We're bidding on a framework tender from a group of municipal works departments and their disaster-relief depots. They want a hydraulic demolition and sorting grapple for their 10 t excavators: two jaws and endless rotation. The driver must be able to push and pull with it as well as lift. It takes down small buildings, sorts the rubble and loads skips. Expect about 120 a year. Once the requirements are met, price decides. Their cap is 15,000 euros, so we have to build it for about 9,000.

Opening at least 1,550 mm between the edges, edges at least 650 mm wide, and no more than 850 mm overall in that direction. From the carrier pins to the lowest point of the jaws, anywhere in their swing, no more than 1,550 mm. At most 900 kg without supply hoses. It lifts 2,000 kg, closes with 24 kN where the edges meet, shuts within 2.5 s, and turns at about 15 rpm with 2.0 kNm. Fines up to 70 mm must fall through the jaws. If it snags, the rotation should give way, not break, and a burst supply hose must not drop the load.

The carrier has 60 mm pins 440 mm apart, and its arm needs 280 mm clear between our mounts. It gives two double-acting circuits, 300 bar at 40 L/min and 150 bar at 15 L/min, through ISO 16028 flat-face couplers, and no electrics. The tools live outdoors in rain and grit. Depot mechanics with hand tools and a press must be able to change edges, bushes and seals without welding, with spares for ten years. We're a normal attachment maker: paint line, lathes, machining centres, boring mill, saws, press brake, rolls, welding bays, laser and flame cutting. Outside we can buy castings, forgings, gears, heat treatment, grinding, plating, mouldings, springs and hydraulics.

# The design

**What the rubble asks of the steel**

Three cases size the tool. A cutting edge 720 mm from its pivot, with the pivots 600 mm apart, opens to 1,730 mm and shuts after 76 degrees. The edges then meet 654 mm below the pivots, so 24 kN there needs 24 x 0.654 = 15.7 kNm on each jaw. A 2,000 kg load hung on one open edge tips the tool with 19.6 kN x 0.865 m = 17 kNm. If both open jaws share that load, each must hold 9.8 x 0.565 = 5.5 kNm.

**One cylinder that pushes on both jaws**

Two cylinders, back to back on the frame with cranks of about 82 mm, would each need 15.7 / 0.082 = 191 kN, or a 90 mm bore. That means two sets of seals, valves and hoses, which the price doesn't allow. One cylinder anchored to the frame would have to supply both jaws through one crank: 383 kN, a bore of nearly 130 mm, and a heavy cross member to push against.

Instead, one cylinder floats between the jaws, and its thrust works at both ends. With a 100 mm bore at 300 bar it gives 236 kN. Its levers about the two pivots are 82 and 76 mm when shut, so each jaw gets 236 x (0.082 + 0.076) / 2 = 18.6 kNm, or 28 kN at the edges before friction. When open the levers are 70 and 10 mm, and each jaw gets about 9 kNm. The stroke is 185 mm, and at 40 L/min it takes 2.2 s.

**Keeping the jaws in step**

A floating cylinder alone would move whichever jaw is freer. Two links therefore cross from above the right pivot to below the left one. If the right jaw runs free and the left takes everything, they carry 19.4 kNm / 0.069 m = 280 kN, or 140 kN each. That is 100 MPa in a bar of 25 x 56 mm. The rod and both links share one pin on the right jaw, which saves a pin and its keeper.

**Cranks and pins**

The cranks are 20 mm plates. Their stress beside the pin holes is estimated at 530 MPa, and 910 MPa when one jaw takes the whole thrust. S355 would yield, so they are wear steel of 450 HB.

The cylinder and link pins are 60 mm, in bronze bushes 88 mm long: 236 kN / (60 x 88) = 45 MPa. With the edges together, each jaw's pivots carry the thrust plus the edge force, 264 kN over two pins of 50 mm. If the right jaw jams and takes everything, the links push on it too, and this nearly doubles. Each pivot pin is held on both sides of its bush, by a crank and by a lug. All pins are 42CrMo4, induction hardened and ground. Dust seals keep grit out of the grease, except at the pivots' outer ends, where only the shims and fresh grease do.

**Jaws that sift**

A closed shell would carry the soil along. Each jaw is therefore a grid: two side plates and a deep centre rib carry the blade's force, and six lighter ribs of 10 mm hold the rubble. The narrowest gap is 78.5 mm. Two cross bars tie the ribs, and a root bar joins them to a 100 mm torque tube. The grid and the root bar are wear steel, laser cut and welded with preheat. Ribs this slim and hard make a poor casting, and plate needs no pattern.

The blades take the worst wear. They are bolted on with eight M16 each and bevelled on both edges, so they can be turned round. Eight holes in each root bar drain the valley beside the tube.

**A frame in tension**

The pivots push outward, so the frame's 15 mm sides work mainly as ties. Across the hatch window the upright part of each has 15 x 124 mm left, and 132 kN gives 71 MPa on average; a jammed jaw nearly doubles it. Doublers of 12 mm stiffen the pivots and carry the stop blocks. The jaw lugs meet these with the piston still 3 mm from the cap, so opening never drives it onto its cap. A 12 mm wear-steel belly plate guards the linkage from below.

**Turning without end, and slipping**

A hanging rotator would swing away when the driver pushes sideways. A bought four-point slewing ring, 500 mm across with internal teeth, holds the frame rigidly. The 17 kNm tipping moment puts 4 x 17,000 / (24 x 0.375) = 7.6 kN on the worst of its 24 inner M12 screws.

A worm drive would lock, and a snag would load its teeth. An orbital motor of 250 cm3 gives 507 Nm at 150 bar and 85% efficiency. A 17-tooth pinion in the ring's 67 teeth raises that to 2.0 kNm, at 15 rpm on 15 L/min. A cross-port relief valve lets it slip at 170 bar. The tooth force is 12 kN, so a needle bearing sits close above the pinion to spare the motor's shaft. The pinion is hobbed from 16MnCr5 and case hardened.

**Oil to a moving barrel**

The jaw oil crosses the rotation in a union: a chromed spindle on the frame, and an iron sleeve with three seals that floats on the housing. The ring takes all the load past it. A block under the spindle turns the oil toward two ports facing down. From there two DN10 hose loops follow the barrel, whose hinge moves 94 mm. The load-holding valve is flanged straight onto the cap, so no hose lies between it and the closing side. Steel spring guards protect the jaw hoses where they enter the housing.

**Meeting the carrier**

The adapter has four bosses for the 60 mm pins, 440 mm apart and with 280 mm between them. Its head plate is bolted to the housing with fourteen M16. Only 60 mm is free above that plate, and a bolt with its head is 75 mm long, so the bolts slide in sideways through open slots. The motor's top reaches into an opening in the housing's top plate, which saves height.

**Cutting, welding, boring**

At 120 a year the structure is mostly laser-cut plate, welded. Bores that must line up are finished after welding: pivots, cranks, eyes and carrier bosses. The cylinder is honed once its cap is on. Pins, bushes, gland, piston and sleeve are turned. Ring, motor, valves, seals and fittings are catalogue items.

**Assembly and depot work**

In the open, the cylinder and links are pinned to both jaws. The frame is lowered over them, shimmed, and held by four pivot pins. Then the hoses and belly plate go on, followed by the housing with motor and sleeve, and the adapter. Service runs the other way. Bushes are pressed, keepers and covers screwed, and twelve nipples take the grease.

**Against the brief**

- Opening: met, 1,730 mm. Edge width: met, 750 mm. Overall width: met, 770 mm over the torque tubes.
- Pins to lowest point: met, 1,382 mm in mid-swing.
- Mass: about 741 kg from the volumes of the parts, to be weighed.
- Closing force: 28 kN before friction. The 24 kN allows about 15% loss, to be tested.
- Shutting time: met by calculation, 2.2 s at full flow.
- Lift of 2,000 kg: the jaw torque is enough when shut, 18.6 kNm against 9.8 x 0.300 = 2.9 kNm. When open, the load pulls the jaws inward, and the rod side's 151 x 0.040 = 6.0 kNm exceeds the load's 5.5 kNm by only 0.5 kNm, which the jaws' own weight about uses up. Even the rated load, and more so an overload of 1.25 times, can draw the jaws in from there, but at the brief's 1,550 mm the mean lever is 51 mm, and 151 x 0.051 = 7.7 kNm holds its 1.25 x 9.8 x 0.475 = 5.8 kNm and the jaws' own weight. So the stops must hold the opening to 1,550 mm, or the anchor crank needs a longer lever; neither is drawn yet. To be proof loaded before release.
- Push and pull: the ring is rigid, but its screws are worked out only for the load's 17 kNm. The buyer must give the carrier's push, to work out the ring, its screws and the head bolts' clamping.
- Rotation: 15 rpm and 2.0 kNm by calculation, with nothing left for friction in ring, mesh and seals. A larger motor would cover that but turn slower, so the buyer must say which may give. Slip at 170 bar. All to be tested.
- Fines of 70 mm: met, 78.5 mm gaps.
- Hose burst: the valve is on the cap; to be tested.
- Carrier pins, circuits, couplers, no electrics: met. Arm gap: drawn at exactly 280 mm, so its tolerance must be plus only.
- Edges, bushes and seals without welding: met. Spares for ten years: to be secured with the suppliers. Seals, bearings and hydraulics are standard sizes; the rest is cut or turned from stock.
- Outdoor use: seals and drains are provided; to be tested.
- Cost: not costed, so the 9,000 euros isn't shown; parts and hours must be priced before the bid. The single cylinder, the plate weldments and the catalogue drive serve it.

Some weak spots stay open. Grip when wide open is half that when shut. The jaws can differ by about 3 degrees in mid-swing. The seams round the torque tubes set the jaws' life, estimated at 150,000 full-pressure grips, so they need inspecting at each service. How many grips a year the depots expect is still to be asked, and sets the seams' size. The rotation has no brake, only trapped oil. The head plate's open slots make it rely on bolt clamping under hard sideways knocks. The jaws' ends are open, so loose rubble can spill there; whether the buyer needs end plates isn't settled.

design.py (build123d, millimetres) builds the pieces and their assembly, and ends with product, the parts list, where each made piece names the folder of its shop programs. Its other words: bodies: what moves as one, the first standing still; joins: how the copies of a body hold; joints: a tree, each at 0 in the pose drawn; stops: copies that meet at the end of a range; loops: pins that close a linkage; couples: gears, screws, belts and cables; cables: drawn only; order: each copy with the way it comes from, and how far; show: about six seconds of the product at work; stands: false if it is held, hung or bolted down; mounted: what a wall, door or bench holds; part_of: the larger machine; digs: goes into the ground; in_place: wound, tied or threaded where it sits; carries: the load of its use; yearly: how many are made in a year; spec: the ratings, loads, sizes and flows of such a product; drives: what moves each axis; tools: tool points with their payload. Part 1 of 3:

FILE: design.py
"""Hydraulic demolition and sorting grapple for a 10 t excavator: two slatted jaws, endless rotation."""
from math import acos, asin, atan, atan2, cos, degrees, dist, hypot, pi, radians, sin, tan

from build123d import *


def polar(radius, angle, centre=(0, 0)):
    return (centre[0] + radius * cos(radians(angle)), centre[1] + radius * sin(radians(angle)))


def bearing_of(a, b):
    return degrees(atan2(b[1] - a[1], b[0] - a[0]))


# ---------------------------------------------------------------- axes
HEAD_TURN = -3
PIVOT_X, PIVOT_Z = 300, 446         # jaw pivots
OPENING, JAW_W = 1730, 750
EDGE = (OPENING / 2 - PIVOT_X, -PIVOT_Z)        # cutting edge, from the pivot
SWING = degrees(atan2(EDGE[0], -EDGE[1]) + asin(PIVOT_X / hypot(*EDGE)))    # open to shut
# The cylinder floats between the two jaws, so that no cross member takes its thrust; two links keep them in step.
CRANK, CRANK_OPEN = 94, 138         # radius and angle of the rod's crank on the right jaw
ANCHOR, ANCHOR_OPEN = 76, 167       # and of the barrel's crank on the left
UPPER_PIN, BARREL_PIN = polar(CRANK, CRANK_OPEN), polar(ANCHOR, ANCHOR_OPEN)
LOWER_PIN = polar(CRANK, SWING - CRANK_OPEN)    # where the upper pin stands when shut, mirrored
ROD_PIN = (PIVOT_X + UPPER_PIN[0], PIVOT_Z + UPPER_PIN[1])
LINK_PIN, ANCHOR_PIN = [(-PIVOT_X - x, PIVOT_Z + z) for x, z in (LOWER_PIN, BARREL_PIN)]
LINK_L, RETRACTED = dist(LINK_PIN, ROD_PIN), dist(ANCHOR_PIN, ROD_PIN)
STROKE = dist(polar(ANCHOR, 180 - ANCHOR_OPEN + SWING, (-PIVOT_X, PIVOT_Z)), polar(CRANK, CRANK_OPEN - SWING, (PIVOT_X, PIVOT_Z))) - RETRACTED

# ---------------------------------------------------------------- standard parts
# thread: pitch, clearance hole, across flats, head height, lock nut height, cap head
METRIC = {8: (1.25, 9, 13, 5.3, 8, 13), 10: (1.5, 11, 16, 6.4, 10, 16), 12: (1.75, 13.5, 18, 7.5, 13.3, 18), 16: (2, 17.5, 24, 10, 16.4, 24)}
CLEAR = {d: row[1] for d, row in METRIC.items()}
HEAD_WASHER = (17, 30, 3)           # ISO 7089 M16
WEDGE_D, WEDGE_T = {8: 13.5, 10: 16.6}, 2.5     # pairs of wedge-lock washers, DIN 25201-4
SINK_D, BELLY_SINK = 36, 28         # countersinks for ISO 10642 M16 and M12
BELLY_HEAD = 26.9
NIPPLE, NIPPLE_PITCH = 10, 1        # DIN 71412 grease nipple
BIG_PORT, SMALL_PORT, PORT_PITCH, STUD_L = 20, 16, 1.5, 12      # ISO 9974 ports for ISO 8434 12S (jaws) and 10L (rotation)
SPOT_FACE, SPOT_SKIM = {BIG_PORT: 34, SMALL_PORT: 28}, 1
PLUG_HEAD = {BIG_PORT: (25, 4), SMALL_PORT: (21, 3)}            # DIN 908
BIG_FITTING, SMALL_FITTING, PIPE_FITTING = 62, 50, 34           # lengths
ELBOW_DROP, ELBOW_REACH, ELBOW_R = 52, 58, 24                   # 90 degree hose end
THICK_HOSE, THIN_HOSE = 22, 16
JAW_HOSE, TURN_HOSE, HOSE_GUARD, PIPE_D = 17, 12, 20, 12        # inside: compact DN10 for 350 bar, compact DN6
VALVE_RING, FACE_RING = (16, 1.9), (19, 1.9)                    # seats for face O-rings 11 x 2.5 and 14 x 2.5
SLIP = 0.4                          # play of a cut hole or notch on what is welded into it
LEAD = 1                            # lead-in chamfer
OVERRUN = 8                         # an oil way is drilled this far past the middle of the one that it crosses

# ---------------------------------------------------------------- pins and bushes
PIN_BORE, EYE_BORE, PIN_PLAY, PIN_LEAD = 50, 60, 0.1, 2     # pivots; cylinder and links
BUSH_WALL, BUSH_PRESS = 5, 0.09                     # a bush's bore closes to size as it is pressed in
BOSS_SEAT, EYE_SEAT = PIN_BORE + 2 * BUSH_WALL, EYE_BORE + 2 * BUSH_WALL
GROOVE_W, GROOVE_DEEP, FEED_D = 5, 1, 4             # grease ways
PIN_WIPER = 4                                       # width of the dust seal at a bush's end
EYE_W, EYE_R, EYE_NECK, EYE_GAP = 96, 48, 52, 2     # the gaps take up the tolerance of the welded forks
LINK_SHIM = (EYE_BORE + 1, 90, 1.5)                 # picked to leave a link 1 of end float
EYE_BUSH_L = EYE_W - 2 * PIN_WIPER
KEEPER_L, KEEPER_W, KEEPER_T = 64, 30, 6
KEEPER_EDGE, KEEPER_SCREW, KEEPER_PITCH = 23, 40, 40
KEEPER_TURN = {"upper": 8, "lower": 45, "anchor": 20}
PIN_TAIL, KEEPER_ROOM = 12, 15      # a keeper pin's end stands out this far, and the heads of its screws this far

# ---------------------------------------------------------------- jaws, measured from the pivot
TUBE, TUBE_D, TUBE_WALL, TUBE_OUT = (122, 21), 100, 20, 10
NOSE_R, KNEE, KNEE_R, THROAT, THROAT_R = 64, (340, -107), 205, (268, -192), 165
LEAN = bearing_of(KNEE, EDGE) + degrees(acos(KNEE_R / dist(KNEE, EDGE)))    # of the jaw's back
JAW_SIDE_T, RIB_T, RIB_DEEP, RIB_PITCH = 15, 10, 45, 91
JAW_INSIDE = JAW_W - 2 * JAW_SIDE_T
ROOT_X, ROOT_T, ROOT_TOP, ROOT_H = TUBE[0] + TUBE_D / 2, 15, 87, 70
ROOT_DRAINS, ROOT_DRAIN_D = (28, 136, 228, 330), 22     # to each side, in every bay between cranks, lugs and side plates
BAR_W, BAR_T, BAR_R, BAR_ANGLES = 55, 15, 188, (73, 13)
LIP_T, LIP_FROM, LIP_TO, CENTRE_RIB_END = 20, 25, 180, 100
BLADE_W, BLADE_T, BLADE_ANGLE, BLADE_LAND = 125, 20, 30, 4
BLADE_BEVEL = (BLADE_T - BLADE_LAND) / tan(radians(BLADE_ANGLE))
BLADE_HOLES = [(k - 3.5) * RIB_PITCH for k in range(8)]
CRANK_T, CRANK_HUB_R, WRAP_END = 20, 40, (150, -42)
INNER_CRANK = EYE_W / 2 + EYE_GAP                   # inner faces
OUTER_CRANK = INNER_CRANK + CRANK_T + EYE_W + 2 * EYE_GAP
LINK_Y = INNER_CRANK + CRANK_T + EYE_GAP + EYE_W / 2
LINK_T, LINK_H = 25, 56
GUARD_L, GUARD_T, GUARD_AT, GUARD_TILT = 70, 10, (35, 92), -5
ANCHOR_HUMP, ANCHOR_WAIST, DRIFT_D = (-15, 48), (-42, -62, 32), 25
LUG_Y, LUG_T, LUG_R = 275, 25, 45
HORN_X, HORN_FOOT = 4, 56           # the face of the lug's horn, which meets the stop; upright
COLLAR_D, COLLAR_L, COLLAR_BOLT = 80, 33, 19
PIVOT_PIN_L = 168

# ---------------------------------------------------------------- frame
FRAME_Y, FRAME_T, FRAME_BOTTOM, KEEL = 256, 15, 340, 150
EAR_R, BEND_Z, BEND_X = 62, 540, 270
SHOULDER, SHOULDER_R, SHOULDER_L, SHOULDER_X = 30, 36, 58, 220
SHOULDER_FOOT = polar(SHOULDER_R + FRAME_T, SHOULDER, (FRAME_Y - FRAME_T - SHOULDER_R, BEND_Z))    # y, z outside
SHOULDER_TOP = polar(-FRAME_T, SHOULDER, polar(SHOULDER_L, 90 + SHOULDER, SHOULDER_FOOT))          # y, z inside
SEAT_Z, SEAT_L, SEAT_T, SEAT_FACED, REGISTER_H, REGISTER_PLAY = 626, 430, 20, 50, 2, 0.4
DOUBLER_T, DOUBLER_R, DOUBLER_HEEL, HEEL_R = 12, 58, (230, 438), 42
DOUBLER_PEAK = [(310, 538), (278, 538)]
PAD_X, PAD_TOP, PAD_FOOT, PAD_NOTCH = (145, 245), 545, 485, 510
STOP_T, STOP_FACE, STOP_KNEE, STOP_HEEL, STOP_HOLLOW = 30, (60, 86), (-18, 85), (-78, -4, 26), LUG_R + 5     # from the pivot
BOSS_D, BOSS_Y = 90, OUTER_CRANK + CRANK_T + KEEPER_ROOM + EYE_GAP
BOSS_L = FRAME_Y + DOUBLER_T - BOSS_Y
BOSS_NIPPLE = 20                                    # from the boss's inner end
THRUST_D, THRUST_T, SHIM_T = 78, 3.5, 3             # shims, 0 to 6, are picked to leave a jaw 1 of end float
HATCH_L, HATCH_H, HATCH_Z, HATCH_SCREWS, WINDOW = 220, 100, 485, (196, 76), (164, 76)
NAME_L, NAME_H, NAME_Z, SKIN_T = 300, 65, 392, 6
BELLY_X, BELLY_T, BELLY_R, BELLY_SLOPE = -135, 12, 36, 15.5     # it starts short of the cap's nipple, and rises with the frame's edge
BELLY_APRON, BELLY_TONGUE = 95, (150, 90)           # up the slope: the full width, then the length and width of the rod's guard
RAIL_W, RAIL_H, RAIL_L, BELLY_PITCH = 40, 20, 260, 105
BELLY_Y = FRAME_Y - FRAME_T - RAIL_W / 2
COVER_T, COVER_R, COVER_TOP = 5, 8, (221, 624)
COVER_SCREWS = [(211, 600), (248, 570)]             # x, z on the shoulders; the lower one stays above the bend
# slope, the panel's lower edge (down the slope, across, radius), the flange (along its fold, down)
RAM_COVER = (45, [(100, 216), (55, 214, 8)], [(108, 12), (74, 46), (-2, 44)])
ANCHOR_COVER = (28, [(142, 110, 200)], [(112, 24), (62, 58), (24, 52), (-10, 40)])

# ---------------------------------------------------------------- cylinder, along it from the anchor pin
BORE, BARREL_D, ROD_D, OIL_D = 100, 125, 60, 12
CAP_END, CAP_SPIGOT, CAP_BLEND = 94, 5, 11
WELD_LAND, WELD_BEVEL = 2, 6.5      # the cap's seam is a full vee, its root fused onto the spigot
CAP_FLAT, CAP_FLAT_END, CAP_PORT, CAP_WAY = 54, 83, 66, 30      # the valve's face ends short of the seam
BARREL_END, GLAND_THREAD, THREAD_L, CYL_PITCH = 388, 110, 22, 2
BORE_END, MOUTH_D, MOUTH_CONE = 325, 104, 7.5       # past the piston's travel the bore opens out, so no seal rubs over the port
RESERVE = 3                         # the lugs meet their stops with the piston this far from the cap
PISTON_AT, PISTON_L, PISTON_D, PISTON_THREAD, PISTON_SEAT = CAP_END + CAP_SPIGOT + RESERVE, 40, 99.6, 42, 45
GLAND_AT, GLAND_L, GLAND_FLANGE, GLAND_NOSE, GLAND_NOSE_L = 332, 66, 120, 92, 13
ROD_PORT, PORT_FLAT, PORT_BOSS, PORT_BOSS_AT = 339, 60, (34, 40, 46), 312
ROD_EYE, ROD_NECK_W, ROD_FLARE = RETRACTED - PISTON_AT, 76, (66, 6)
ROD_L = ROD_EYE - EYE_NECK
STRIP_T, PISTON_SEAL_GROOVE, ROD_SEAL_GROOVE = 1.5, (84.5, 6.3), (75, 12.5)          # root and width: ISO 7425-1, ISO 5597
PISTON_STRIPS, PISTON_STRIP_W, PISTON_SEAL = (3, 27), 10, 17
GLAND_STRIP, GLAND_STRIP_W, GLAND_SEAL, GLAND_WIPER, WIPER_H, WIPER_W = 6, 20, 36, 58, 4, 5
GLAND_RING, ROD_RING, BACK_UP_T = (17.5, 6.5, 97.4), (33, 4, 40.2), 1.5       # O-ring grooves: start, width, root
SPANNER_D, SPANNER_DEEP, SPANNER_PITCH, PISTON_SPANNER = 8, 8, 95, 64
VALVE_Y, VALVE_UNDER, VALVE_FOOT, VALVE_END, VALVE_H, VALVE_SCREWS, VALVE_SINK = 100, 66, (53, 80), 170, 60, 40, (14, 9)
VALVE_PORTS, VALVE_PORT_UP, PIPE_Y = (88, 136), 8, 83

# ---------------------------------------------------------------- slewing ring and its drive
RING_D, RING_BOLTS, RING_PCD, RING_SPLIT = 500, 30, 460, 208
OUTER_Z, FLANGE_Z, FLANGE_T, FLANGE_TOP = 636, 670, 20, 688
INNER_H, INNER_BOLTS, INNER_PCD, INNER_TAP, INNER_REGISTER, BALL_D, BALL_Z = 39, 24, 375, 20, 350, 18, 651     # the 414 series with internal teeth, tapped from below
RING_REBATE = (402, 5)
RING_NIPPLE, RING_NIPPLE_Z, RING_NIPPLE_DEEP = -84, 655, 14
GEAR_NIPPLE = (0, 170)                                              # in the flange, over the ring's teeth
MODULE, PINION_TEETH, RING_TEETH, BACKLASH, ROOT_R = 5, 17, 67, 0.3, 2.4
MOTOR_X = MODULE * (RING_TEETH - PINION_TEETH) / 2
PINION_Z, PINION_FACE, PINION_L, PINION_NECK, PINION_RECESS = 632, 34, 73, 58, (44, 16)
BEARING, BEARING_Z = (50, 72, 23), 671                              # NA4910-2RS, close over the teeth
SHAFT_D, SHAFT_L, KEY_W, KEY_H, KEY_L, KEY_TO = 32, 56, 10, 8, 45, 19.3     # DIN 6885
WASHER_D, WASHER_T, SPACER_BORE, SPACER_PLAY = 42, 6, 64, 0.2
MOTOR_SEAT, MOTOR_SEAT_T, MOTOR_PCD, MOTOR_FOOT = 110, 25, 106.4, 16
SEAT_PILOT, SEAT_PILOT_PLAY = 84, 0.05                              # its bore in the flange is cut with the ring's register
MOTOR_Z = FLANGE_TOP + MOTOR_SEAT_T
MOTOR_SPIGOT, MOTOR_PILOT = (82.5, 6.4), (82.55, 7)                 # SAE A flange
MOTOR_PAD, RELIEF_W, RELIEF_Z, RELIEF_SCREWS, RELIEF_PORT, RELIEF_WAY, TURN_OIL_D = 46, 54, 836, 36, 823, 14, 8

# ---------------------------------------------------------------- rotary union
UNION_Z = SEAT_Z + REGISTER_H
SPINDLE_D, SPINDLE_L, SPINDLE_FOOT, SPINDLE_FOOT_T, SPINDLE_SCREWS = 70, 180, 136, 14, (104, 50)
WAY_X, WAY_D, WAY_Z, WAY_GROOVE, WAY_LEAD = 19, 13, (730, 760), (10, 60), (2.5, 1)       # the grooves' edges are eased for the seals
UNION_SEALS, UNION_SEAL_GROOVE, UNION_STRIPS, UNION_WIPER = (712, 742.5, 773), (80, 5), (694, 782), 796     # all lie in the sleeve and run on the chrome
SLEEVE_D, SLEEVE_L, SLEEVE_PLAY, SLEEVE_PCD, SLEEVE_PORT, SPOT_DEEP, SPINDLE_WAY = 120, 116, 0.3, 100, 55, 3, 76
FLOAT_D, FLOAT_BORE, FLOAT_HOLE = 14, 8.4, 15.5
FLOAT_L, FLOAT_HEAD, FLOAT_HEAD_T = FLANGE_T + 0.5, 22, 3       # four bushes in wider holes: the sleeve can't turn, but follows the spindle
BLOCK_W, BLOCK_Y, BLOCK_H, BLOCK_SCREWS, BLOCK_WAY, BLOCK_PORT_Y = 76, (-162, 38), 30, 48, 13, (-136, -108)
BLOCK_PLAY = 0.5                    # the block fills its slot, and a bead of sealant shuts the gear's grease in

# ---------------------------------------------------------------- housing
WALL_Y, WALL_T, TOP_Z, TOP_T, TOP_L, TOP_W = 130, 12, 864, 20, 444, 420
WALL_FOOT, WALL_WAIST, WALL_KNEE, END_SLOPE = 168, 744, 800, 30
WALL_WINDOW = [(-46, 717, 25), (118, 717, 15), (118, 780, 15), (76, 780, 10), (76, 812, 15), (-46, 812, 25)]
TOP_OPENING = (56, 254, 236)                        # middle, length, width
END_WALL_R, END_WALL_T, END_WALL_H = 200, 10, 70
DRAIN_ARC, DRAIN_H = 6, 15                          # notches at the end walls' feet
END_WALL_ARC = 2 * degrees(asin(WALL_Y / (END_WALL_R + END_WALL_T)))
GUARD_RIB_X, GUSSET_X, HOUSING_RIB_T = 73, 152, 12
LINE_Y, THICK_Z, THIN_Z = 198, 741, 781             # hose lines along the walls
PORT_BLOCK, PORT_BACK = (36, 54, 82), 22            # the ports lie this far from the bracket
PORT_BLOCK_X, PORT_BLOCK_Z = -GUSSET_X + HOUSING_RIB_T / 2 - PORT_BLOCK[0] / 2, (THICK_Z + THIN_Z) / 2
END_COVER_Y, END_COVER_TOP, END_COVER_SKIRT, END_SCREW_Y, END_SCREW_Z, SKIRT_SCREW, END_EAR_R = 146, 860, 42, 158, 828, 50, 14
COVER_LUG = (32, 28, 15)
HEAD_BOLT_Y, HEAD_BOLT_PITCH, HEAD_BOLT_END = 187, 80, 204
HEAD_BOLTS = [((k - 2.5) * HEAD_BOLT_PITCH, side * HEAD_BOLT_Y) for side in (-1, 1) for k in range(6)] + [(-HEAD_BOLT_END, 0), (HEAD_BOLT_END, 0)]

# ---------------------------------------------------------------- adapter
HEAD_Z, HEAD_T = TOP_Z + TOP_T, 20
RISER_L, RISER_H, RISER_T, RISER_Y = 490, 60, 25, 135
BASE_Z, BASE_L, BASE_W, BASE_T = HEAD_Z + HEAD_T + RISER_H, 654, 490, 20
CHEEK_L, CHEEK_H, CHEEK_T, CHEEK_Y, CHEEK_R = 644, 196, 25, 165, 35
CARRIER_X, CARRIER_Z, CARRIER_D, CARRIER_L = 220, 1105, 60, 512     # 60 mm bucket pins at 440
CARRIER_BOSS_D, CARRIER_GAP, CARRIER_BOSS_L, CARRIER_BOLT_Y = 105, 280, 106, 228
CHEEK_GUSSETS, CHEEK_GUSSET, CHEEK_GUSSET_T = (-302, -100, 100, 302), (50, 122), 15


# ================================================================ sketch helpers
def outline(*corners):
    """A polygon; a corner with a third number is rounded to that radius."""
    with BuildSketch() as sketch:
        Polygon(*[corner[:2] for corner in corners], align=None)
        for x, y, radius in [corner for corner in corners if len(corner) == 3]:
            fillet(sketch.vertices().sort_by_distance((x, y, 0))[0], radius)
    return sketch.sketch


def wrap(*stations):
    """The outline that runs anticlockwise through points (x, y) and round circles (x, y, r); a negative r is hollow."""
    rings = [(*station, 0)[:3] for station in stations]
    ways = [bearing_of(a, b) - 90 - degrees(asin((b[2] - a[2]) / dist(a[:2], b[:2]))) for a, b in zip(rings, rings[1:] + rings[:1])]
    with BuildSketch() as sketch:
        with BuildLine():
            for a, b, before, after in zip(rings, rings[1:] + rings[:1], ways[-1:] + ways, ways):
                if a[2]:
                    middle = before + (after - before) % 360 / 2 - (180 if a[2] < 0 else 0)
                    ThreePointArc(polar(a[2], before, a), polar(a[2], middle, a), polar(a[2], after, a))
                Line(polar(a[2], after, a), polar(b[2], after, b))
        make_face()
    return sketch.sketch


def section(*points):
    """A half section (diameter, z) to revolve about Z."""
    with BuildSketch(Plane.XZ) as sketch:
        Polygon(*[(d / 2, z) for d, z in points], align=None)
    return sketch.sketch


def elbow(plane, centre, radius, thickness, start, angle):
    """The section of a bend in plate."""
    with BuildSketch(plane) as sketch:
        with BuildLine():
            for r in (radius, radius + thickness):
                CenterArc(centre, r, start, angle)
            for a in (start, start + angle):
                Line(polar(radius, a, centre), polar(radius + thickness, a, centre))
        make_face()
    return sketch.sketch


def mirrored(half):
    """Corners on the right of x = 0, then their twins on the left."""
    return [*half, *[(-corner[0], *corner[1:]) for corner in reversed(half)]]


def groove(d, root, start, width):
    return [(d, start), (root, start), (root, start + width), (d, start + width)]


def ends(d, length, lead=LEAD, start=0):
    """A round face with both its ends chamfered; a bore takes a negative lead."""
    return [(d - 2 * lead, start), (d, start + abs(lead)), (d, start + length - abs(lead)), (d - 2 * lead, start + length)]


def drilled(at, along, *steps):
    """The room of a hole from a point along a direction, in steps of (diameter, depth)."""
    with BuildPart(Plane(at, z_dir=along)) as room:
        for d, depth in steps:
            Cylinder(d / 2, depth, align=(Align.CENTER, Align.CENTER, Align.MIN))
    return room.part


def tapped(d, depth, pitch=None):
    """A blind thread and the drilling under it."""
    pitch = pitch or METRIC[d][0]
    return (d, depth), (d - pitch, depth + 3 * pitch)


def tooth(teeth, root, tip, thickness):
    """One involute tooth on +X, 20 degrees."""
    base = MODULE * teeth / 2 * cos(radians(20))
    half = lambda r: degrees(thickness / (MODULE * teeth) + tan(radians(20)) - radians(20) - tan(acos(base / r)) + acos(base / r))
    radii = [max(root, base) + (tip - max(root, base)) * k / 5 for k in range(6)]
    with BuildSketch() as sketch:
        with BuildLine():
            for side in (-1, 1):
                Spline(*[polar(r, side * half(r)) for r in radii])
                Line(polar(root - 1, side * half(radii[0])), polar(radii[0], side * half(radii[0])))
            ThreePointArc(polar(tip, -half(tip)), (tip, 0), polar(tip, half(tip)))
            Line(polar(root - 1, -half(radii[0])), polar(root - 1, half(radii[0])))
        make_face()
    return sketch.sketch


UP, DOWN = (0, 0, 1), (0, 0, -1)
STANDING = (Align.CENTER, Align.CENTER, Align.MIN)


# ================================================================ jaws
def back(up, out=0):
    """A point on the jaw's straight back, so far up from the edge and so far outside."""
    return polar(out, LEAN, polar(up, LEAN + 90, EDGE))


def keeper_holes(pin, turn):
    return [polar(side * KEEPER_PITCH / 2, turn + 90, polar(KEEPER_SCREW, turn, pin)) for side in (-1, 1)]


def make_jaw_side():
    with BuildPart() as side:
        with BuildSketch():
            add(wrap((*TUBE, NOSE_R), (*THROAT, -THROAT_R), back(LIP_FROM, -LIP_T), back(LIP_FROM), (*KNEE, KNEE_R)))
            with Locations(TUBE):
                Circle((TUBE_D + SLIP) / 2, mode=Mode.SUBTRACT)
        extrude(amount=JAW_SIDE_T)
    return side.part


def rib(thickness, *inner_edge, on_tube=False):
    """A slat from the root bar round the knee to the lip, notched for the cross bars."""
    with BuildPart() as slat:
        with BuildSketch():
            add(wrap(*inner_edge, back(LIP_TO, -LIP_T), back(LIP_TO), (*KNEE, KNEE_R), (ROOT_X + ROOT_T, ROOT_TOP)))
            if on_tube:
                with Locations(TUBE):
                    Circle(TUBE_D / 2, mode=Mode.SUBTRACT)
            with Locations(*[Location(polar(BAR_R, angle, KNEE), angle) for angle in BAR_ANGLES]):
                Rectangle(2 * BAR_T, BAR_W + SLIP, align=(Align.MIN, Align.CENTER), mode=Mode.SUBTRACT)
        extrude(amount=thickness)
    return slat.part


def make_rib():
    return rib(RIB_T, (ROOT_X + ROOT_T, ROOT_TOP - RIB_DEEP), (*KNEE, RIB_DEEP - KNEE_R))


def make_centre_rib():
    """Deeper than the root bar: its heel runs on under the bar and butts on the torque tube"""
    under_bar = ROOT_TOP - ROOT_H
    return rib(JAW_SIDE_T, (ROOT_X + ROOT_T, under_bar), (TUBE[0], under_bar), polar(NOSE_R, -90, TUBE), (*THROAT, -THROAT_R),
               back(CENTRE_RIB_END, -LIP_T - 15), back(CENTRE_RIB_END, -LIP_T), on_tube=True)


def plate(length, width, thickness, radius=0):
    with BuildPart() as blank:
        with BuildSketch():
            RectangleRounded(length, width, radius) if radius else Rectangle(length, width)
        extrude(amount=thickness)
    return blank.part


def make_cross_bar():
    return plate(JAW_INSIDE, BAR_W, BAR_T)


def make_root_bar():
    """Holes drain the valley between it and the torque tube; the seam fills the valley's root up to their lower edge."""
    with BuildPart() as bar:
        with BuildSketch():
            Rectangle(JAW_INSIDE, ROOT_H)
            with Locations(*[(side * x, 0) for side in (-1, 1) for x in ROOT_DRAINS]):
                Circle(ROOT_DRAIN_D / 2, mode=Mode.SUBTRACT)
        extrude(amount=ROOT_T)
    return bar.part


def make_link_guard():
    return plate(GUARD_L, EYE_W + 2 * EYE_GAP, GUARD_T)


def make_lip():
    """Y runs up from the cutting edge."""
    with BuildPart() as lip:
        with BuildSketch():
            with Locations((0, LIP_FROM)):
                Rectangle(JAW_INSIDE, LIP_TO - LIP_FROM, align=(Align.CENTER, Align.MIN))
            with Locations(*[(x, BLADE_W / 2) for x in BLADE_HOLES]):
                Circle(CLEAR[16] / 2, mode=Mode.SUBTRACT)
        extrude(amount=LIP_T)
    return lip.part


BLADE_SECTION = [(0, 0), (BLADE_W, 0), (BLADE_W, BLADE_LAND), (BLADE_W - BLADE_BEVEL, BLADE_T), (BLADE_BEVEL, BLADE_T), (0, BLADE_LAND)]


def make_blade():
    """Reversible: both edges are bevelled."""
    with BuildPart() as blade:
        with BuildSketch(Plane.YZ):
            Polygon(*BLADE_SECTION, align=None)
        extrude(amount=JAW_W / 2, both=True)
        with Locations(*[(x, BLADE_W / 2, BLADE_T) for x in BLADE_HOLES]):
            CounterSinkHole(CLEAR[16] / 2, SINK_D / 2, counter_sink_angle=90)
    return blade.part


def make_torque_tube():
    with BuildPart() as tube:
        with BuildSketch():
            Circle(TUBE_D / 2)
            Circle(TUBE_D / 2 - TUBE_WALL, mode=Mode.SUBTRACT)
        extrude(amount=JAW_W / 2 + TUBE_OUT, both=True)
    return tube.part


def lever(thickness, stations, bores, screws=()):
    """A plate that wraps the torque tube and butts on the root bar; bores are (place, diameter)."""
    finger = TUBE[1] + 30
    with BuildPart() as arm:
        with BuildSketch():
            add(wrap(WRAP_END, (WRAP_END[0], finger), (ROOT_X, finger), (ROOT_X, ROOT_TOP), *stations))
            with Locations(TUBE):
                Circle((TUBE_D + SLIP) / 2, mode=Mode.SUBTRACT)
        extrude(amount=thickness)
        for place, d in [*bores, *[(screw, 10) for screw in screws]]:
            with Locations(place):
                Hole(d / 2)
    return arm.part


PIVOT_BORE = ((0, 0), PIN_BORE)
UPPER_BORES, LOWER_BORES, ANCHOR_BORES = [PIVOT_BORE, (UPPER_PIN, EYE_BORE)], [PIVOT_BORE, (LOWER_PIN, EYE_BORE)], [(BARREL_PIN, EYE_BORE), (LOWER_PIN, EYE_BORE)]
KEEPER_HOLES = {name: keeper_holes(pin, KEEPER_TURN[name]) for name, pin in (("upper", UPPER_PIN), ("lower", LOWER_PIN), ("anchor", BARREL_PIN))}
CRANK_HEEL = (TUBE[0] - 17, ROOT_TOP)


def make_upper_crank():
    return lever(CRANK_T, [(*UPPER_PIN, EYE_R), (0, 0, CRANK_HUB_R)], UPPER_BORES, KEEPER_HOLES["upper"])


def make_lower_crank():
    return lever(CRANK_T, [CRANK_HEEL, (0, 0, CRANK_HUB_R), (*LOWER_PIN, EYE_R)], LOWER_BORES, KEEPER_HOLES["lower"])


def make_anchor_crank():
    """Carries the barrel and the links; its waist clears the cap, and a drift reaches the pivot pin through it."""
    waist = (*ANCHOR_WAIST[:2], -ANCHOR_WAIST[2])
    return lever(CRANK_T, [CRANK_HEEL, (*ANCHOR_HUMP, EYE_R), (*BARREL_PIN, EYE_R), waist, (*LOWER_PIN, EYE_R)], [*ANCHOR_BORES, ((0, 0), DRIFT_D)], KEEPER_HOLES["anchor"])


def make_pivot_lug():
    return lever(LUG_T, [(HORN_X, ROOT_TOP), (HORN_X, HORN_FOOT), (0, 0, LUG_R)], [PIVOT_BORE])


def sleeve(d, bore, length, *holes):
    """A turned boss with lead-ins at both ends, less its cross holes."""
    with BuildPart() as boss:
        revolve(section(*ends(d, length), *ends(bore, length, -LEAD)[::-1]), Axis.Z)
        for hole in holes:
            add(hole, mode=Mode.SUBTRACT)
    return boss.part


def make_collar():
    return sleeve(COLLAR_D, PIN_BORE, COLLAR_L, drilled((0, -COLLAR_D / 2, COLLAR_BOLT), (0, 1, 0), (CLEAR[12], COLLAR_D)))


# ================================================================ pins, bushes and links
def nipple_hole(radius, z):
    return drilled((0, -radius, z), (0, 1, 0), (NIPPLE, radius))


def pin(bore, length, cross_holes=(), cross_d=0, slot=False):
    with BuildPart() as shank:
        revolve(section((0, 0), *ends(bore - PIN_PLAY, length, PIN_LEAD), (0, length)), Axis.Z)
        for z in cross_holes:
            add(drilled((0, -bore / 2, z), (0, 1, 0), (cross_d, bore)), mode=Mode.SUBTRACT)
        if slot:
            with BuildSketch(Plane.XZ):
                with Locations((KEEPER_EDGE - 0.2, length - PIN_TAIL + KEEPER_T / 2)):
                    RectangleRounded(bore, KEEPER_T + 1, 0.5, align=(Align.MIN, Align.CENTER))
            extrude(amount=bore, both=True, mode=Mode.SUBTRACT)
    return shank.part


PIVOT_PIN_HOLE = LUG_Y + LUG_T + COLLAR_BOLT - OUTER_CRANK
DRIVE_PIN_L = 2 * (OUTER_CRANK + CRANK_T) + PIN_TAIL
ANCHOR_PIN_L = 2 * (INNER_CRANK + CRANK_T) + PIN_TAIL
CARRIER_PIN_HOLES = [CARRIER_L / 2 + side * CARRIER_BOLT_Y for side in (-1, 1)]


def make_pivot_pin():
    return pin(PIN_BORE, PIVOT_PIN_L, [PIVOT_PIN_HOLE], CLEAR[12])


def make_drive_pin():
    return pin(EYE_BORE, DRIVE_PIN_L, slot=True)


def make_anchor_pin():
    return pin(EYE_BORE, ANCHOR_PIN_L, slot=True)


def make_carrier_pin():
    return pin(CARRIER_D, CARRIER_L, CARRIER_PIN_HOLES, CLEAR[16])


def make_keeper():
    with BuildPart() as keeper:
        with BuildSketch():
            with Locations((KEEPER_EDGE + KEEPER_W / 2, 0)):
                RectangleRounded(KEEPER_W, KEEPER_L, 5)
            with Locations(*keeper_holes((0, 0), 0)):
                Circle(CLEAR[10] / 2, mode=Mode.SUBTRACT)
        extrude(amount=KEEPER_T)
    return keeper.part


def bush_faces(size, length, feed, flange=0):
    """Outside and bore of a bush, each with a grease groove."""
    seat, start = size + 2 * BUSH_WALL, feed - GROOVE_W / 2
    d, free = seat + BUSH_PRESS, size + BUSH_PRESS
    outside = ends(d, length)
    top = [(d, length), (THRUST_D, length), (THRUST_D, length + flange)] if flange else outside[2:]
    bore = ends(free, length + flange, -0.5)
    return ([*outside[:2], *groove(d, seat - 2 * GROOVE_DEEP, start, GROOVE_W), *top],
            [*bore[:2], *groove(free, size + 2 * GROOVE_DEEP, start, GROOVE_W), *bore[2:]])


def bush(size, length, feed, flange=0):
    outside, bore = bush_faces(size, length, feed, flange)
    with BuildPart() as shell:
        revolve(section(*outside, *bore[::-1]), Axis.Z)
        add(drilled((0, -size, feed), (0, 1, 0), (FEED_D, 2 * size)), mode=Mode.SUBTRACT)
    return shell.part


EYE_BUSH = (EYE_BORE, EYE_BUSH_L, EYE_BUSH_L / 2)       # both bear under 50 MPa at 300 bar
PIVOT_BUSH = (PIN_BORE, BOSS_L - PIN_WIPER, BOSS_NIPPLE - PIN_WIPER, THRUST_T)


def make_eye_bush():
    return bush(*EYE_BUSH)


def make_pivot_bush():
    return bush(*PIVOT_BUSH)


def make_link_eye():
    return sleeve(2 * EYE_R, EYE_SEAT, EYE_W, nipple_hole(EYE_R, EYE_W / 2))


def make_link_bar():
    with BuildPart() as bar:
        with BuildSketch():
            Rectangle(LINK_L, LINK_H)
            with GridLocations(LINK_L, 0, 2, 1):
                Circle(EYE_R, mode=Mode.SUBTRACT)
        extrude(amount=LINK_T)
    return bar.part


# ================================================================ frame
def shoulder_y(z):
    return SHOULDER_FOOT[0] - (z - SHOULDER_FOOT[1]) * tan(radians(SHOULDER))


def frame_side_web():
    """The upright part of a frame side, up to its bend."""
    with BuildSketch() as web:
        add(wrap(*mirrored([(KEEL, FRAME_BOTTOM), (PIVOT_X, PIVOT_Z, EAR_R), (BEND_X, BEND_Z - 10), (BEND_X, BEND_Z)])))
        with Locations((-PIVOT_X, PIVOT_Z), (PIVOT_X, PIVOT_Z)):
            Circle((BOSS_D + SLIP) / 2, mode=Mode.SUBTRACT)
        with Locations((0, HATCH_Z)):
            RectangleRounded(*WINDOW, 20, mode=Mode.SUBTRACT)
    return web.sketch


SHOULDER_CORNERS = mirrored([(BEND_X, 0), (SHOULDER_X, SHOULDER_L)])
# a frame side lies with its outer face on z = 0 and Y upward: point, direction
HATCH_HOLES = [((x * HATCH_SCREWS[0] / 2, HATCH_Z + z * HATCH_SCREWS[1] / 2, 0), UP) for x in (-1, 1) for z in (-1, 1)]
SHOULDER_HOLES = [((side * x, z, FRAME_Y - shoulder_y(z)), (0, -sin(radians(SHOULDER)), cos(radians(SHOULDER)))) for side in (-1, 1) for x, z in COVER_SCREWS]


def make_frame_side():
    slope = Plane((0, SHOULDER_FOOT[1], FRAME_Y - SHOULDER_FOOT[0]), (1, 0, 0), SHOULDER_HOLES[0][1])
    with BuildPart() as side:
        extrude(frame_side_web(), FRAME_T)
        extrude(elbow(Plane.YZ, (BEND_Z, FRAME_T + SHOULDER_R), SHOULDER_R, FRAME_T, -90, SHOULDER), BEND_X, both=True)
        with BuildSketch(slope):
            Polygon(*SHOULDER_CORNERS, align=None)
        extrude(amount=FRAME_T)
        for at, along in HATCH_HOLES + SHOULDER_HOLES:
            add(drilled(at, along, (8, FRAME_T)), mode=Mode.SUBTRACT)
    return side.part


def circle_of(diameter, count, start=0):
    return [polar(diameter / 2, start + 360 * k / count) for k in range(count)]


def corners_of(length, width):
    return [(x * length / 2, y * width / 2) for x in (-1, 1) for y in (-1, 1)]


INNER_SCREWS = circle_of(INNER_PCD, INNER_BOLTS)


def ring_seat_blank():
    with BuildSketch() as blank:
        RectangleRounded(SEAT_L, 2 * SHOULDER_TOP[0], 5)
        with Locations((0, sum(BLOCK_Y) / 2)):
            RectangleRounded(BLOCK_W + 2 * BLOCK_PLAY, BLOCK_Y[1] - BLOCK_Y[0] + 2 * BLOCK_PLAY, 1, mode=Mode.SUBTRACT)
    return blank.sketch


def make_ring_seat():
    """The frame's top plate, faced round a register for the inner ring."""
    with BuildPart() as seat:
        extrude(ring_seat_blank(), SEAT_T)
        with BuildSketch(Plane.XY.offset(SEAT_T)):
            Circle((INNER_REGISTER - REGISTER_PLAY) / 2 + SEAT_FACED)
            Circle((INNER_REGISTER - REGISTER_PLAY) / 2, mode=Mode.SUBTRACT)
        extrude(amount=-REGISTER_H, mode=Mode.SUBTRACT)
        for d, places in ((CLEAR[12], INNER_SCREWS), (8, corners_of(*SPINDLE_SCREWS))):
            with Locations(*places):
                Hole(d / 2)
    return seat.part


def doubler(*upper_edge):
    with BuildPart() as pad:
        with BuildSketch():
            add(wrap((*DOUBLER_HEEL, HEEL_R), (PIVOT_X, PIVOT_Z, DOUBLER_R), *DOUBLER_PEAK, *upper_edge))
            with Locations((PIVOT_X, PIVOT_Z)):
                Circle((BOSS_D + SLIP) / 2, mode=Mode.SUBTRACT)
        extrude(amount=DOUBLER_T)
    return pad.part


def make_doubler():
    return doubler()


def make_anchor_doubler():
    """The left one reaches further in and up."""
    return doubler((PAD_X[1], PAD_NOTCH), (PAD_X[1] - 6, PAD_TOP - 6, 6), (PAD_X[0] + 6, PAD_TOP - 6, 6), (PAD_X[0], PAD_FOOT))


def make_jaw_stop():
    """Welded on the doubler, round the pivot lug's hub; the horn butts on its end when the jaw is open."""
    with BuildPart() as stop:
        extrude(wrap(*[(HORN_X, z) for z in STOP_FACE], STOP_KNEE, STOP_HEEL, (0, 0, -STOP_HOLLOW)), STOP_T, dir=UP)
    return stop.part


def make_pivot_boss():
    return sleeve(BOSS_D, BOSS_SEAT, BOSS_L, nipple_hole(BOSS_D / 2, BOSS_NIPPLE))


def make_name_plate():
    return plate(NAME_L, NAME_H, SKIN_T, 4)


def make_hatch():
    with BuildPart() as hatch:
        with BuildSketch():
            RectangleRounded(HATCH_L, HATCH_H, 10)
            with GridLocations(*HATCH_SCREWS, 2, 2):
                Circle(CLEAR[8] / 2, mode=Mode.SUBTRACT)
        extrude(amount=SKIN_T)
    return hatch.part


def make_belly_rail():
    with BuildPart() as rail:
        Box(RAIL_L, RAIL_W, RAIL_H, align=STANDING)
        with GridLocations(BELLY_PITCH, 0, 3, 1):
            Hole(12 / 2)
    return rail.part


BELLY_W, BELLY_FOLD = 2 * (FRAME_Y - FRAME_T) - 1, KEEL - (BELLY_R + BELLY_T) * tan(radians(BELLY_SLOPE / 2))
BELLY_HOLES = [(k * BELLY_PITCH, side * BELLY_Y) for side in (-1, 1) for k in (-1, 0, 1)]


def belly_floor():
    return outline((BELLY_X, -BELLY_W / 2, 5), (BELLY_FOLD, -BELLY_W / 2), (BELLY_FOLD, BELLY_W / 2), (BELLY_X, BELLY_W / 2, 5))


def belly_apron():
    """Rises from the fold; its tongue runs on between the cranks, under the rod."""
    length, width = BELLY_TONGUE
    half = [(0, -BELLY_W / 2), (BELLY_APRON, -BELLY_W / 2, 5), (BELLY_APRON, -width / 2, 10), (length, -width / 2, 10)]
    return outline(*half, *[(c[0], -c[1], *c[2:]) for c in reversed(half)])


def make_belly_plate():
    centre, rise = (BELLY_FOLD, BELLY_T + BELLY_R), polar(1, BELLY_SLOPE)
    x, z = polar(BELLY_R + BELLY_T, BELLY_SLOPE - 90, centre)
    slope = Plane((x, 0, z), (rise[0], 0, rise[1]), (-rise[1], 0, rise[0]))
    with BuildPart() as belly:
        extrude(belly_floor(), BELLY_T, dir=UP)
        extrude(elbow(Plane.XZ, centre, BELLY_R, BELLY_T, -90, BELLY_SLOPE), BELLY_W / 2, both=True)
        extrude(slope * belly_apron(), BELLY_T, dir=slope.z_dir)
        with Locations(*[Location((*p, 0), (180, 0, 0)) for p in BELLY_HOLES]):
            CounterSinkHole(CLEAR[12] / 2, BELLY_SINK / 2, BELLY_T, 90)
    return belly.part


def cover_place(slope):
    """A frame cover has X down its slope and its inner face on z = 0."""
    return Pos(COVER_TOP[0], 0, COVER_TOP[1]) * Rot(0, slope, 0)


def cover_layout(slope, edge, flange):
    """The fold on +Y (its place, angle and set-back), the panel's corners, and the flange's corners and holes."""
    splay = degrees(atan(sin(radians(slope)) * tan(radians(SHOULDER))))
    angle = degrees(acos(cos(radians(slope)) * sin(radians(SHOULDER))))
    setback = COVER_R * tan(radians(angle / 2))
    fold = Pos(0, shoulder_y(COVER_TOP[1])) * Rot(0, 0, splay)
    start, end = [tuple((fold * Pos(u, -setback)).position)[:2] for u in (0, flange[0][0])]
    half = [start, end, *edge]
    panel = [*half, *[(c[0], -c[1], *c[2:]) for c in reversed(half)]]
    to_flange = (cover_place(slope) * fold * Rot(-angle, 0, 0)).inverse()
    holes = [tuple((to_flange * Pos(x, shoulder_y(z), z)).position)[:2] for x, z in COVER_SCREWS]
    return fold, angle, setback, panel, [(0, setback), (flange[0][0], setback), *flange], holes


def frame_cover(*shape):
    """A sloping panel with two flanges that lie on the frame's shoulders."""
    fold, angle, setback, panel, flange, holes = cover_layout(*shape)
    with BuildPart() as cover:
        extrude(elbow(Plane(fold * Plane.YZ.location), (-setback, -COVER_R), COVER_R, COVER_T, 90 - angle, angle), flange[1][0])
        with BuildSketch(Plane(fold * Rot(-angle, 0, 0))):
            Polygon(*flange, align=None)
            with Locations(*holes):
                Circle(CLEAR[8] / 2, mode=Mode.SUBTRACT)
        extrude(amount=COVER_T)
        mirror(about=Plane.XZ)
        extrude(outline(*panel), COVER_T, dir=UP)
    return cover.part


def make_ram_cover():
    return frame_cover(*RAM_COVER)


def make_anchor_cover():
    return frame_cover(*ANCHOR_COVER)


# ================================================================ cylinder: Z along it, ports on -Y
def eye_bore(z):
    """The room of a bush's seat across a cylinder's end."""
    with BuildPart() as room:
        revolve(section((0, 0), *ends(EYE_SEAT, EYE_W, -LEAD), (0, EYE_W)), Axis.Z)
    return Pos(0, EYE_W / 2, z) * Rot(90, 0, 0) * room.part


ACROSS = Plane((0, 0, 0), UP, (0, 1, 0))        # x along the cylinder, z along its pins
WELD_ROOT = BORE + 2 * WELD_LAND
CAP_OUTSIDE = [(BARREL_D, -EYE_R - 1), (BARREL_D, CAP_END - WELD_BEVEL), (WELD_ROOT, CAP_END), (BORE - 0.2, CAP_END), *ends(BORE - 0.2, CAP_END + CAP_SPIGOT)[2:]]
CAP_HOLES = [((0, -CAP_FLAT, CAP_PORT), (0, 1, 0), (OIL_D, CAP_FLAT - CAP_WAY + OVERRUN)),
             ((0, -CAP_WAY, CAP_END + CAP_SPIGOT), DOWN, (OIL_D, CAP_END + CAP_SPIGOT - CAP_PORT)),
             *[((x * VALVE_SCREWS / 2, -CAP_FLAT, CAP_PORT), (0, 1, 0), *tapped(8, 17)) for x in (-1, 1)]]
CAP_NIPPLE = ((EYE_R, 0, 0), (-1, 0, 0))


def cap_eye_outline():
    """Blends into the cap's face with the cutter's radius."""
    with BuildSketch() as eye:
        Circle(EYE_R)
        Rectangle(EYE_NECK, 2 * (EYE_R + CAP_BLEND), align=(Align.MIN, Align.CENTER))
        for side in (-1, 1):
            with Locations((EYE_NECK - CAP_BLEND - EYE_NECK / 2, side * (EYE_R + CAP_BLEND))):
                SlotCenterToCenter(EYE_NECK, 2 * CAP_BLEND, mode=Mode.SUBTRACT)
    return eye.sketch


def make_cap():
    """Cap and eye are one piece."""
    with BuildPart() as cap:
        extrude(ACROSS * cap_eye_outline(), EYE_W / 2, both=True)
        with Locations((0, 0, EYE_NECK)):
            Cylinder(BARREL_D, CAP_END, align=STANDING)
        revolve(section((0, CAP_OUTSIDE[0][1]), *CAP_OUTSIDE, (0, CAP_END + CAP_SPIGOT)), Axis.Z, mode=Mode.INTERSECT)
        with Locations((0, -CAP_FLAT, 0)):
            Box(BARREL_D, 20, CAP_FLAT_END, align=(Align.CENTER, Align.MAX, Align.MIN), mode=Mode.SUBTRACT)
        add(eye_bore(0), mode=Mode.SUBTRACT)
        for hole in (*CAP_HOLES, (*CAP_NIPPLE, (NIPPLE, EYE_R))):
            add(drilled(*hole), mode=Mode.SUBTRACT)
    return cap.part


BARREL_L = BARREL_END - CAP_END
BARREL_OUTSIDE = [(WELD_ROOT, 0), (BARREL_D, WELD_BEVEL), *ends(BARREL_D, BARREL_L)[2:]]
BARREL_THREAD, HONED_L = BARREL_L - THREAD_L, BORE_END - CAP_END
BARREL_BORE = [*ends(BORE, 0, -0.5)[:2], (BORE, HONED_L), (MOUTH_D, HONED_L + MOUTH_CONE), (MOUTH_D, BARREL_THREAD - 9), (MOUTH_D + 2, BARREL_THREAD - 5),
               (GLAND_THREAD + 1, BARREL_THREAD - 5), (GLAND_THREAD + 1, BARREL_THREAD), (GLAND_THREAD, BARREL_THREAD), *ends(GLAND_THREAD, BARREL_L, -LEAD)[2:]]
BARREL_PORT = (0, -PORT_FLAT, ROD_PORT - CAP_END)
BARREL_FLAT = (PORT_BOSS_AT - CAP_END + PORT_BOSS[2] / 2, 50)       # middle and length


def make_barrel():
    with BuildPart() as barrel:
        revolve(section(*BARREL_OUTSIDE, *BARREL_BORE[::-1]), Axis.Z)
        with Locations((0, -PORT_FLAT, BARREL_FLAT[0])):
            Box(BARREL_D, 10, BARREL_FLAT[1], align=(Align.CENTER, Align.MAX, Align.CENTER), mode=Mode.SUBTRACT)
        add(drilled(BARREL_PORT, (0, 1, 0), (OIL_D, 15)), mode=Mode.SUBTRACT)
    return barrel.part


def port(d, way, depth):
    """A port for a stud: its thread, the core under it, and the oil way."""
    return (d, STUD_L + 2.5), (d - PORT_PITCH, STUD_L + 5), (way, depth)


BOSS_PORT = ((0, -PIPE_Y, 0), UP)
BOSS_PORT_STEPS = port(BIG_PORT, OIL_D, ROD_PORT - PORT_BOSS_AT)
BOSS_WAY = ((0, -PORT_FLAT, ROD_PORT - PORT_BOSS_AT), (0, -1, 0), (OIL_D, PIPE_Y - PORT_FLAT + OVERRUN))


def make_port_boss():
    """Turns the rod side's oil toward the valve; finished before it is welded on."""
    with BuildPart() as boss:
        with Locations((0, -PORT_FLAT, 0)):
            Box(*PORT_BOSS, align=(Align.CENTER, Align.MAX, Align.MIN))
        add(drilled(*BOSS_PORT, *BOSS_PORT_STEPS), mode=Mode.SUBTRACT)
        add(drilled(*BOSS_WAY), mode=Mode.SUBTRACT)
    return boss.part


GLAND_SHOULDER, GLAND_PILOT = BARREL_END - GLAND_AT, MOUTH_D - 0.1
GLAND_OUTSIDE = [*ends(GLAND_NOSE, GLAND_NOSE_L)[:2], (GLAND_NOSE, GLAND_NOSE_L), *ends(GLAND_PILOT, 0, start=GLAND_NOSE_L)[:2], *groove(GLAND_PILOT, GLAND_RING[2], *GLAND_RING[:2]),
                 (GLAND_PILOT, GLAND_SHOULDER - THREAD_L), (GLAND_THREAD, GLAND_SHOULDER - THREAD_L + 3), (GLAND_THREAD, GLAND_SHOULDER - 4),
                 (GLAND_THREAD - 4, GLAND_SHOULDER - 4), (GLAND_THREAD - 4, GLAND_SHOULDER), (GLAND_FLANGE, GLAND_SHOULDER), *ends(GLAND_FLANGE, GLAND_L)[2:]]
GLAND_GROOVES = [(ROD_D + 2 * STRIP_T, GLAND_STRIP, GLAND_STRIP_W), (ROD_SEAL_GROOVE[0], GLAND_SEAL, ROD_SEAL_GROOVE[1]), (ROD_D + 2 * WIPER_H, GLAND_WIPER, WIPER_W)]
GLAND_BORE = [*ends(ROD_D + 0.4, GLAND_L, -LEAD)[:2], *[p for g in GLAND_GROOVES for p in groove(ROD_D + 0.4, *g)], *ends(ROD_D + 0.4, GLAND_L, -LEAD)[2:]]


def make_gland():
    with BuildPart() as gland:
        revolve(section(*GLAND_OUTSIDE, *GLAND_BORE[::-1]), Axis.Z)
        with Locations((0, 0, GLAND_L)), GridLocations(SPANNER_PITCH, 0, 2, 1):
            Hole(SPANNER_D / 2, SPANNER_DEEP)
    return gland.part


PISTON_GROOVES = sorted([(PISTON_SEAL_GROOVE[0], PISTON_SEAL, PISTON_SEAL_GROOVE[1]), *[(BORE - 2 * STRIP_T, z, PISTON_STRIP_W) for z in PISTON_STRIPS]], key=lambda g: g[1])
PISTON_OUTSIDE = [*ends(PISTON_D, PISTON_L)[:2], *[p for g in PISTON_GROOVES for p in groove(PISTON_D, *g)], *ends(PISTON_D, PISTON_L)[2:]]
PISTON_NUT, PISTON_SET_L = 29, 12
PISTON_SET_HOLE = ((0, -PISTON_D / 2, PISTON_STRIPS[0] + PISTON_STRIP_W / 2), (0, 1, 0), (CLEAR[8], 14), (8, 32))      # under a guide band, on the cap side of both seals
PISTON_BORE = [*ends(PISTON_THREAD, PISTON_L, -LEAD)[:2], (PISTON_THREAD, PISTON_NUT), (PISTON_SEAT, PISTON_NUT + 1.5), *ends(PISTON_SEAT, PISTON_L, -0.5)[2:]]


def make_piston():
    with BuildPart() as piston:
        revolve(section(*PISTON_OUTSIDE, *PISTON_BORE[::-1]), Axis.Z)
        for x in (-1, 1):
            add(drilled((x * PISTON_SPANNER / 2, 0, 0), UP, (SPANNER_D, SPANNER_DEEP)), mode=Mode.SUBTRACT)
        add(drilled(*PISTON_SET_HOLE), mode=Mode.SUBTRACT)
    return piston.part


ROD_START = 2

ROD_OUTSIDE = [*ends(PISTON_THREAD, 0, 1.5, ROD_START)[:2], (PISTON_THREAD, PISTON_NUT - 2), (PISTON_THREAD - 3, PISTON_NUT - 2), (PISTON_THREAD - 3, PISTON_NUT + 2),
               (PISTON_SEAT - 0.05, PISTON_NUT + 2), *groove(PISTON_SEAT - 0.05, ROD_RING[2], *ROD_RING[:2]), (PISTON_SEAT - 0.05, PISTON_L),
               (ROD_D - 3, PISTON_L), (ROD_D, PISTON_L + 4), (ROD_D, ROD_L - ROD_FLARE[1]), (ROD_FLARE[0], ROD_L)]
ROD_NIPPLE = ((0, 0, ROD_EYE + EYE_R), DOWN)


def rod_eye_outline():
    return wrap((ROD_EYE, 0, EYE_R), (ROD_L, ROD_NECK_W / 2), (ROD_L, -ROD_NECK_W / 2))


def make_rod():
    """Rod and eye are one piece."""
    with BuildPart() as rod:
        revolve(section((0, ROD_START), *ROD_OUTSIDE, (0, ROD_L)), Axis.Z)
        extrude(ACROSS * rod_eye_outline(), EYE_W / 2, both=True)
        add(eye_bore(ROD_EYE), mode=Mode.SUBTRACT)
        add(drilled(*ROD_NIPPLE, (NIPPLE, EYE_R)), mode=Mode.SUBTRACT)
    return rod.part


def plain_ring(bore, d, width):
    with BuildPart() as ring:
        revolve(section((bore, 0), (d, 0), (d, width), (bore, width)), Axis.Z)
    return ring.part


def lip_seal(seat, width, face):
    """A seal in a groove of diameter seat, its lip drawn free, into the face; one solid section"""
    way = 1 if face > seat else -1
    with BuildPart() as seal:
        revolve(section((seat, 0.3), (face - 2 * way, 0.3), (face + way * abs(face - seat) * 0.14, width / 2), (face - 2 * way, width - 0.3), (seat, width - 0.3)), Axis.Z)
    return seal.part


def make_pin_wiper(size):   # its steel case is pressed into the bush's seat
    return lip_seal(size + 2 * BUSH_WALL + BUSH_PRESS, PIN_WIPER, size)


def make_o_ring(bore, cord):
    with BuildPart() as ring:
        Torus((bore + cord) / 2, cord / 2)
    return ring.part


VALVE_HOLES = [((-VALVE_PORT_UP, -VALVE_Y, s), (0, 1, 0)) for s in VALVE_PORTS] + [((0, -PIPE_Y, VALVE_END), DOWN)]
VALVE_SCREW_HOLES = [((x * VALVE_SCREWS / 2, -VALVE_Y, CAP_PORT), (0, 1, 0)) for x in (-1, 1)]


def make_holding_valve():
    """It stands on the cap alone, and bridges the seam; its cartridges are left out"""
    (heel, toe), way, deep = VALVE_FOOT, OIL_D - 2, 22
    with BuildPart() as valve:
        with BuildSketch(Plane.YZ):
            Polygon((-CAP_FLAT, heel), (-CAP_FLAT, toe), (-VALVE_UNDER, toe), (-VALVE_UNDER, VALVE_END), (-VALVE_Y, VALVE_END), (-VALVE_Y, heel), align=None)
        extrude(amount=VALVE_H / 2, both=True)
        for hole in VALVE_SCREW_HOLES:
            add(drilled(*hole, VALVE_SINK, (CLEAR[8], VALVE_Y)), mode=Mode.SUBTRACT)
        for hole in VALVE_HOLES:
            add(drilled(*hole, (BIG_PORT, STUD_L + 2), (OIL_D + 2, deep + 5)), mode=Mode.SUBTRACT)
        add(drilled((0, -CAP_FLAT, CAP_PORT), (0, -1, 0), FACE_RING, (OIL_D, deep + 2)), mode=Mode.SUBTRACT)
        for (at, _), end in zip(VALVE_HOLES, ((0, -CAP_FLAT - deep + 4, CAP_PORT), (0, -PIPE_Y, VALVE_END - deep))):
            start = Vector(at) + (0, deep - 1, 0)
            add(drilled(start, Vector(end) - start, (way, dist(start, end))), mode=Mode.SUBTRACT)
    return valve.part


# ================================================================ slewing ring and drive
def make_outer_ring():
    way = polar(1, RING_NIPPLE)
    with BuildPart() as ring:
        revolve(section((2 * RING_SPLIT, OUTER_Z), *ends(RING_D, FLANGE_Z - OUTER_Z, start=OUTER_Z), (2 * RING_SPLIT, FLANGE_Z)), Axis.Z)
        with Locations((0, 0, BALL_Z)):
            Torus(RING_SPLIT, BALL_D / 2 + 0.05, mode=Mode.SUBTRACT)
        with Locations(*circle_of(RING_PCD, RING_BOLTS, 90)):
            Hole(12 / 2)
        add(drilled((*polar(RING_D / 2, RING_NIPPLE), RING_NIPPLE_Z), (-way[0], -way[1], 0), (20, RING_NIPPLE_DEEP), (NIPPLE, RING_NIPPLE_DEEP + 9)), mode=Mode.SUBTRACT)
    return ring.part


def make_inner_ring():      # the row of balls is drawn as one bead
    pitch_r = MODULE * RING_TEETH / 2
    with BuildPart() as ring:
        revolve(section((INNER_REGISTER, SEAT_Z), (RING_REBATE[0], SEAT_Z), (RING_REBATE[0], SEAT_Z + RING_REBATE[1]), (2 * RING_SPLIT - 2, SEAT_Z + RING_REBATE[1]),
                        (2 * RING_SPLIT - 2, SEAT_Z + INNER_H), (2 * pitch_r - 8, SEAT_Z + INNER_H), (2 * pitch_r - 8, SEAT_Z + 4), (INNER_REGISTER, SEAT_Z + 4)), Axis.Z)
        with Locations((0, 0, BALL_Z)):
            Torus(RING_SPLIT, BALL_D / 2)
        with BuildSketch(Plane.XY.offset(SEAT_Z)):
            with PolarLocations(0, RING_TEETH, HEAD_TURN):
                add(tooth(RING_TEETH, pitch_r - MODULE, pitch_r + 1.25 * MODULE, pi * MODULE / 2 + BACKLASH))
        extrude(amount=INNER_H, mode=Mode.SUBTRACT)
        with Locations(*[Location((*p, SEAT_Z), (180, 0, 0)) for p in INNER_SCREWS]):
            Hole(12 / 2, INNER_TAP)
    return ring.part


def make_v_ring():          # its foot is squeezed in the inner ring's rebate
    d, foot = 2 * RING_SPLIT - 1, (RING_REBATE[0] + 3, RING_REBATE[1] + 0.8)
    with BuildPart() as ring:
        revolve(section((foot[0], 0), (d + 12, 0), (d + 12, 4), (d + 6, 5), (d + 20, 9), (d + 18, OUTER_Z - SEAT_Z + 1), (d, foot[1]), foot), Axis.Z)
    return ring.part


PINION_SHOULDER = BEARING_Z - PINION_Z
PINION_OUTSIDE = [(MODULE * (PINION_TEETH + 2), 0), (MODULE * (PINION_TEETH + 2), PINION_FACE), (PINION_NECK, PINION_FACE), (PINION_NECK, PINION_SHOULDER),
                  (BEARING[0] + 0.02, PINION_SHOULDER), *ends(BEARING[0] + 0.02, PINION_L)[2:]]
PINION_BORE = [(PINION_RECESS[0], 0), PINION_RECESS, (SHAFT_D, PINION_RECESS[1]), *ends(SHAFT_D, PINION_L, -0.5)[2:]]
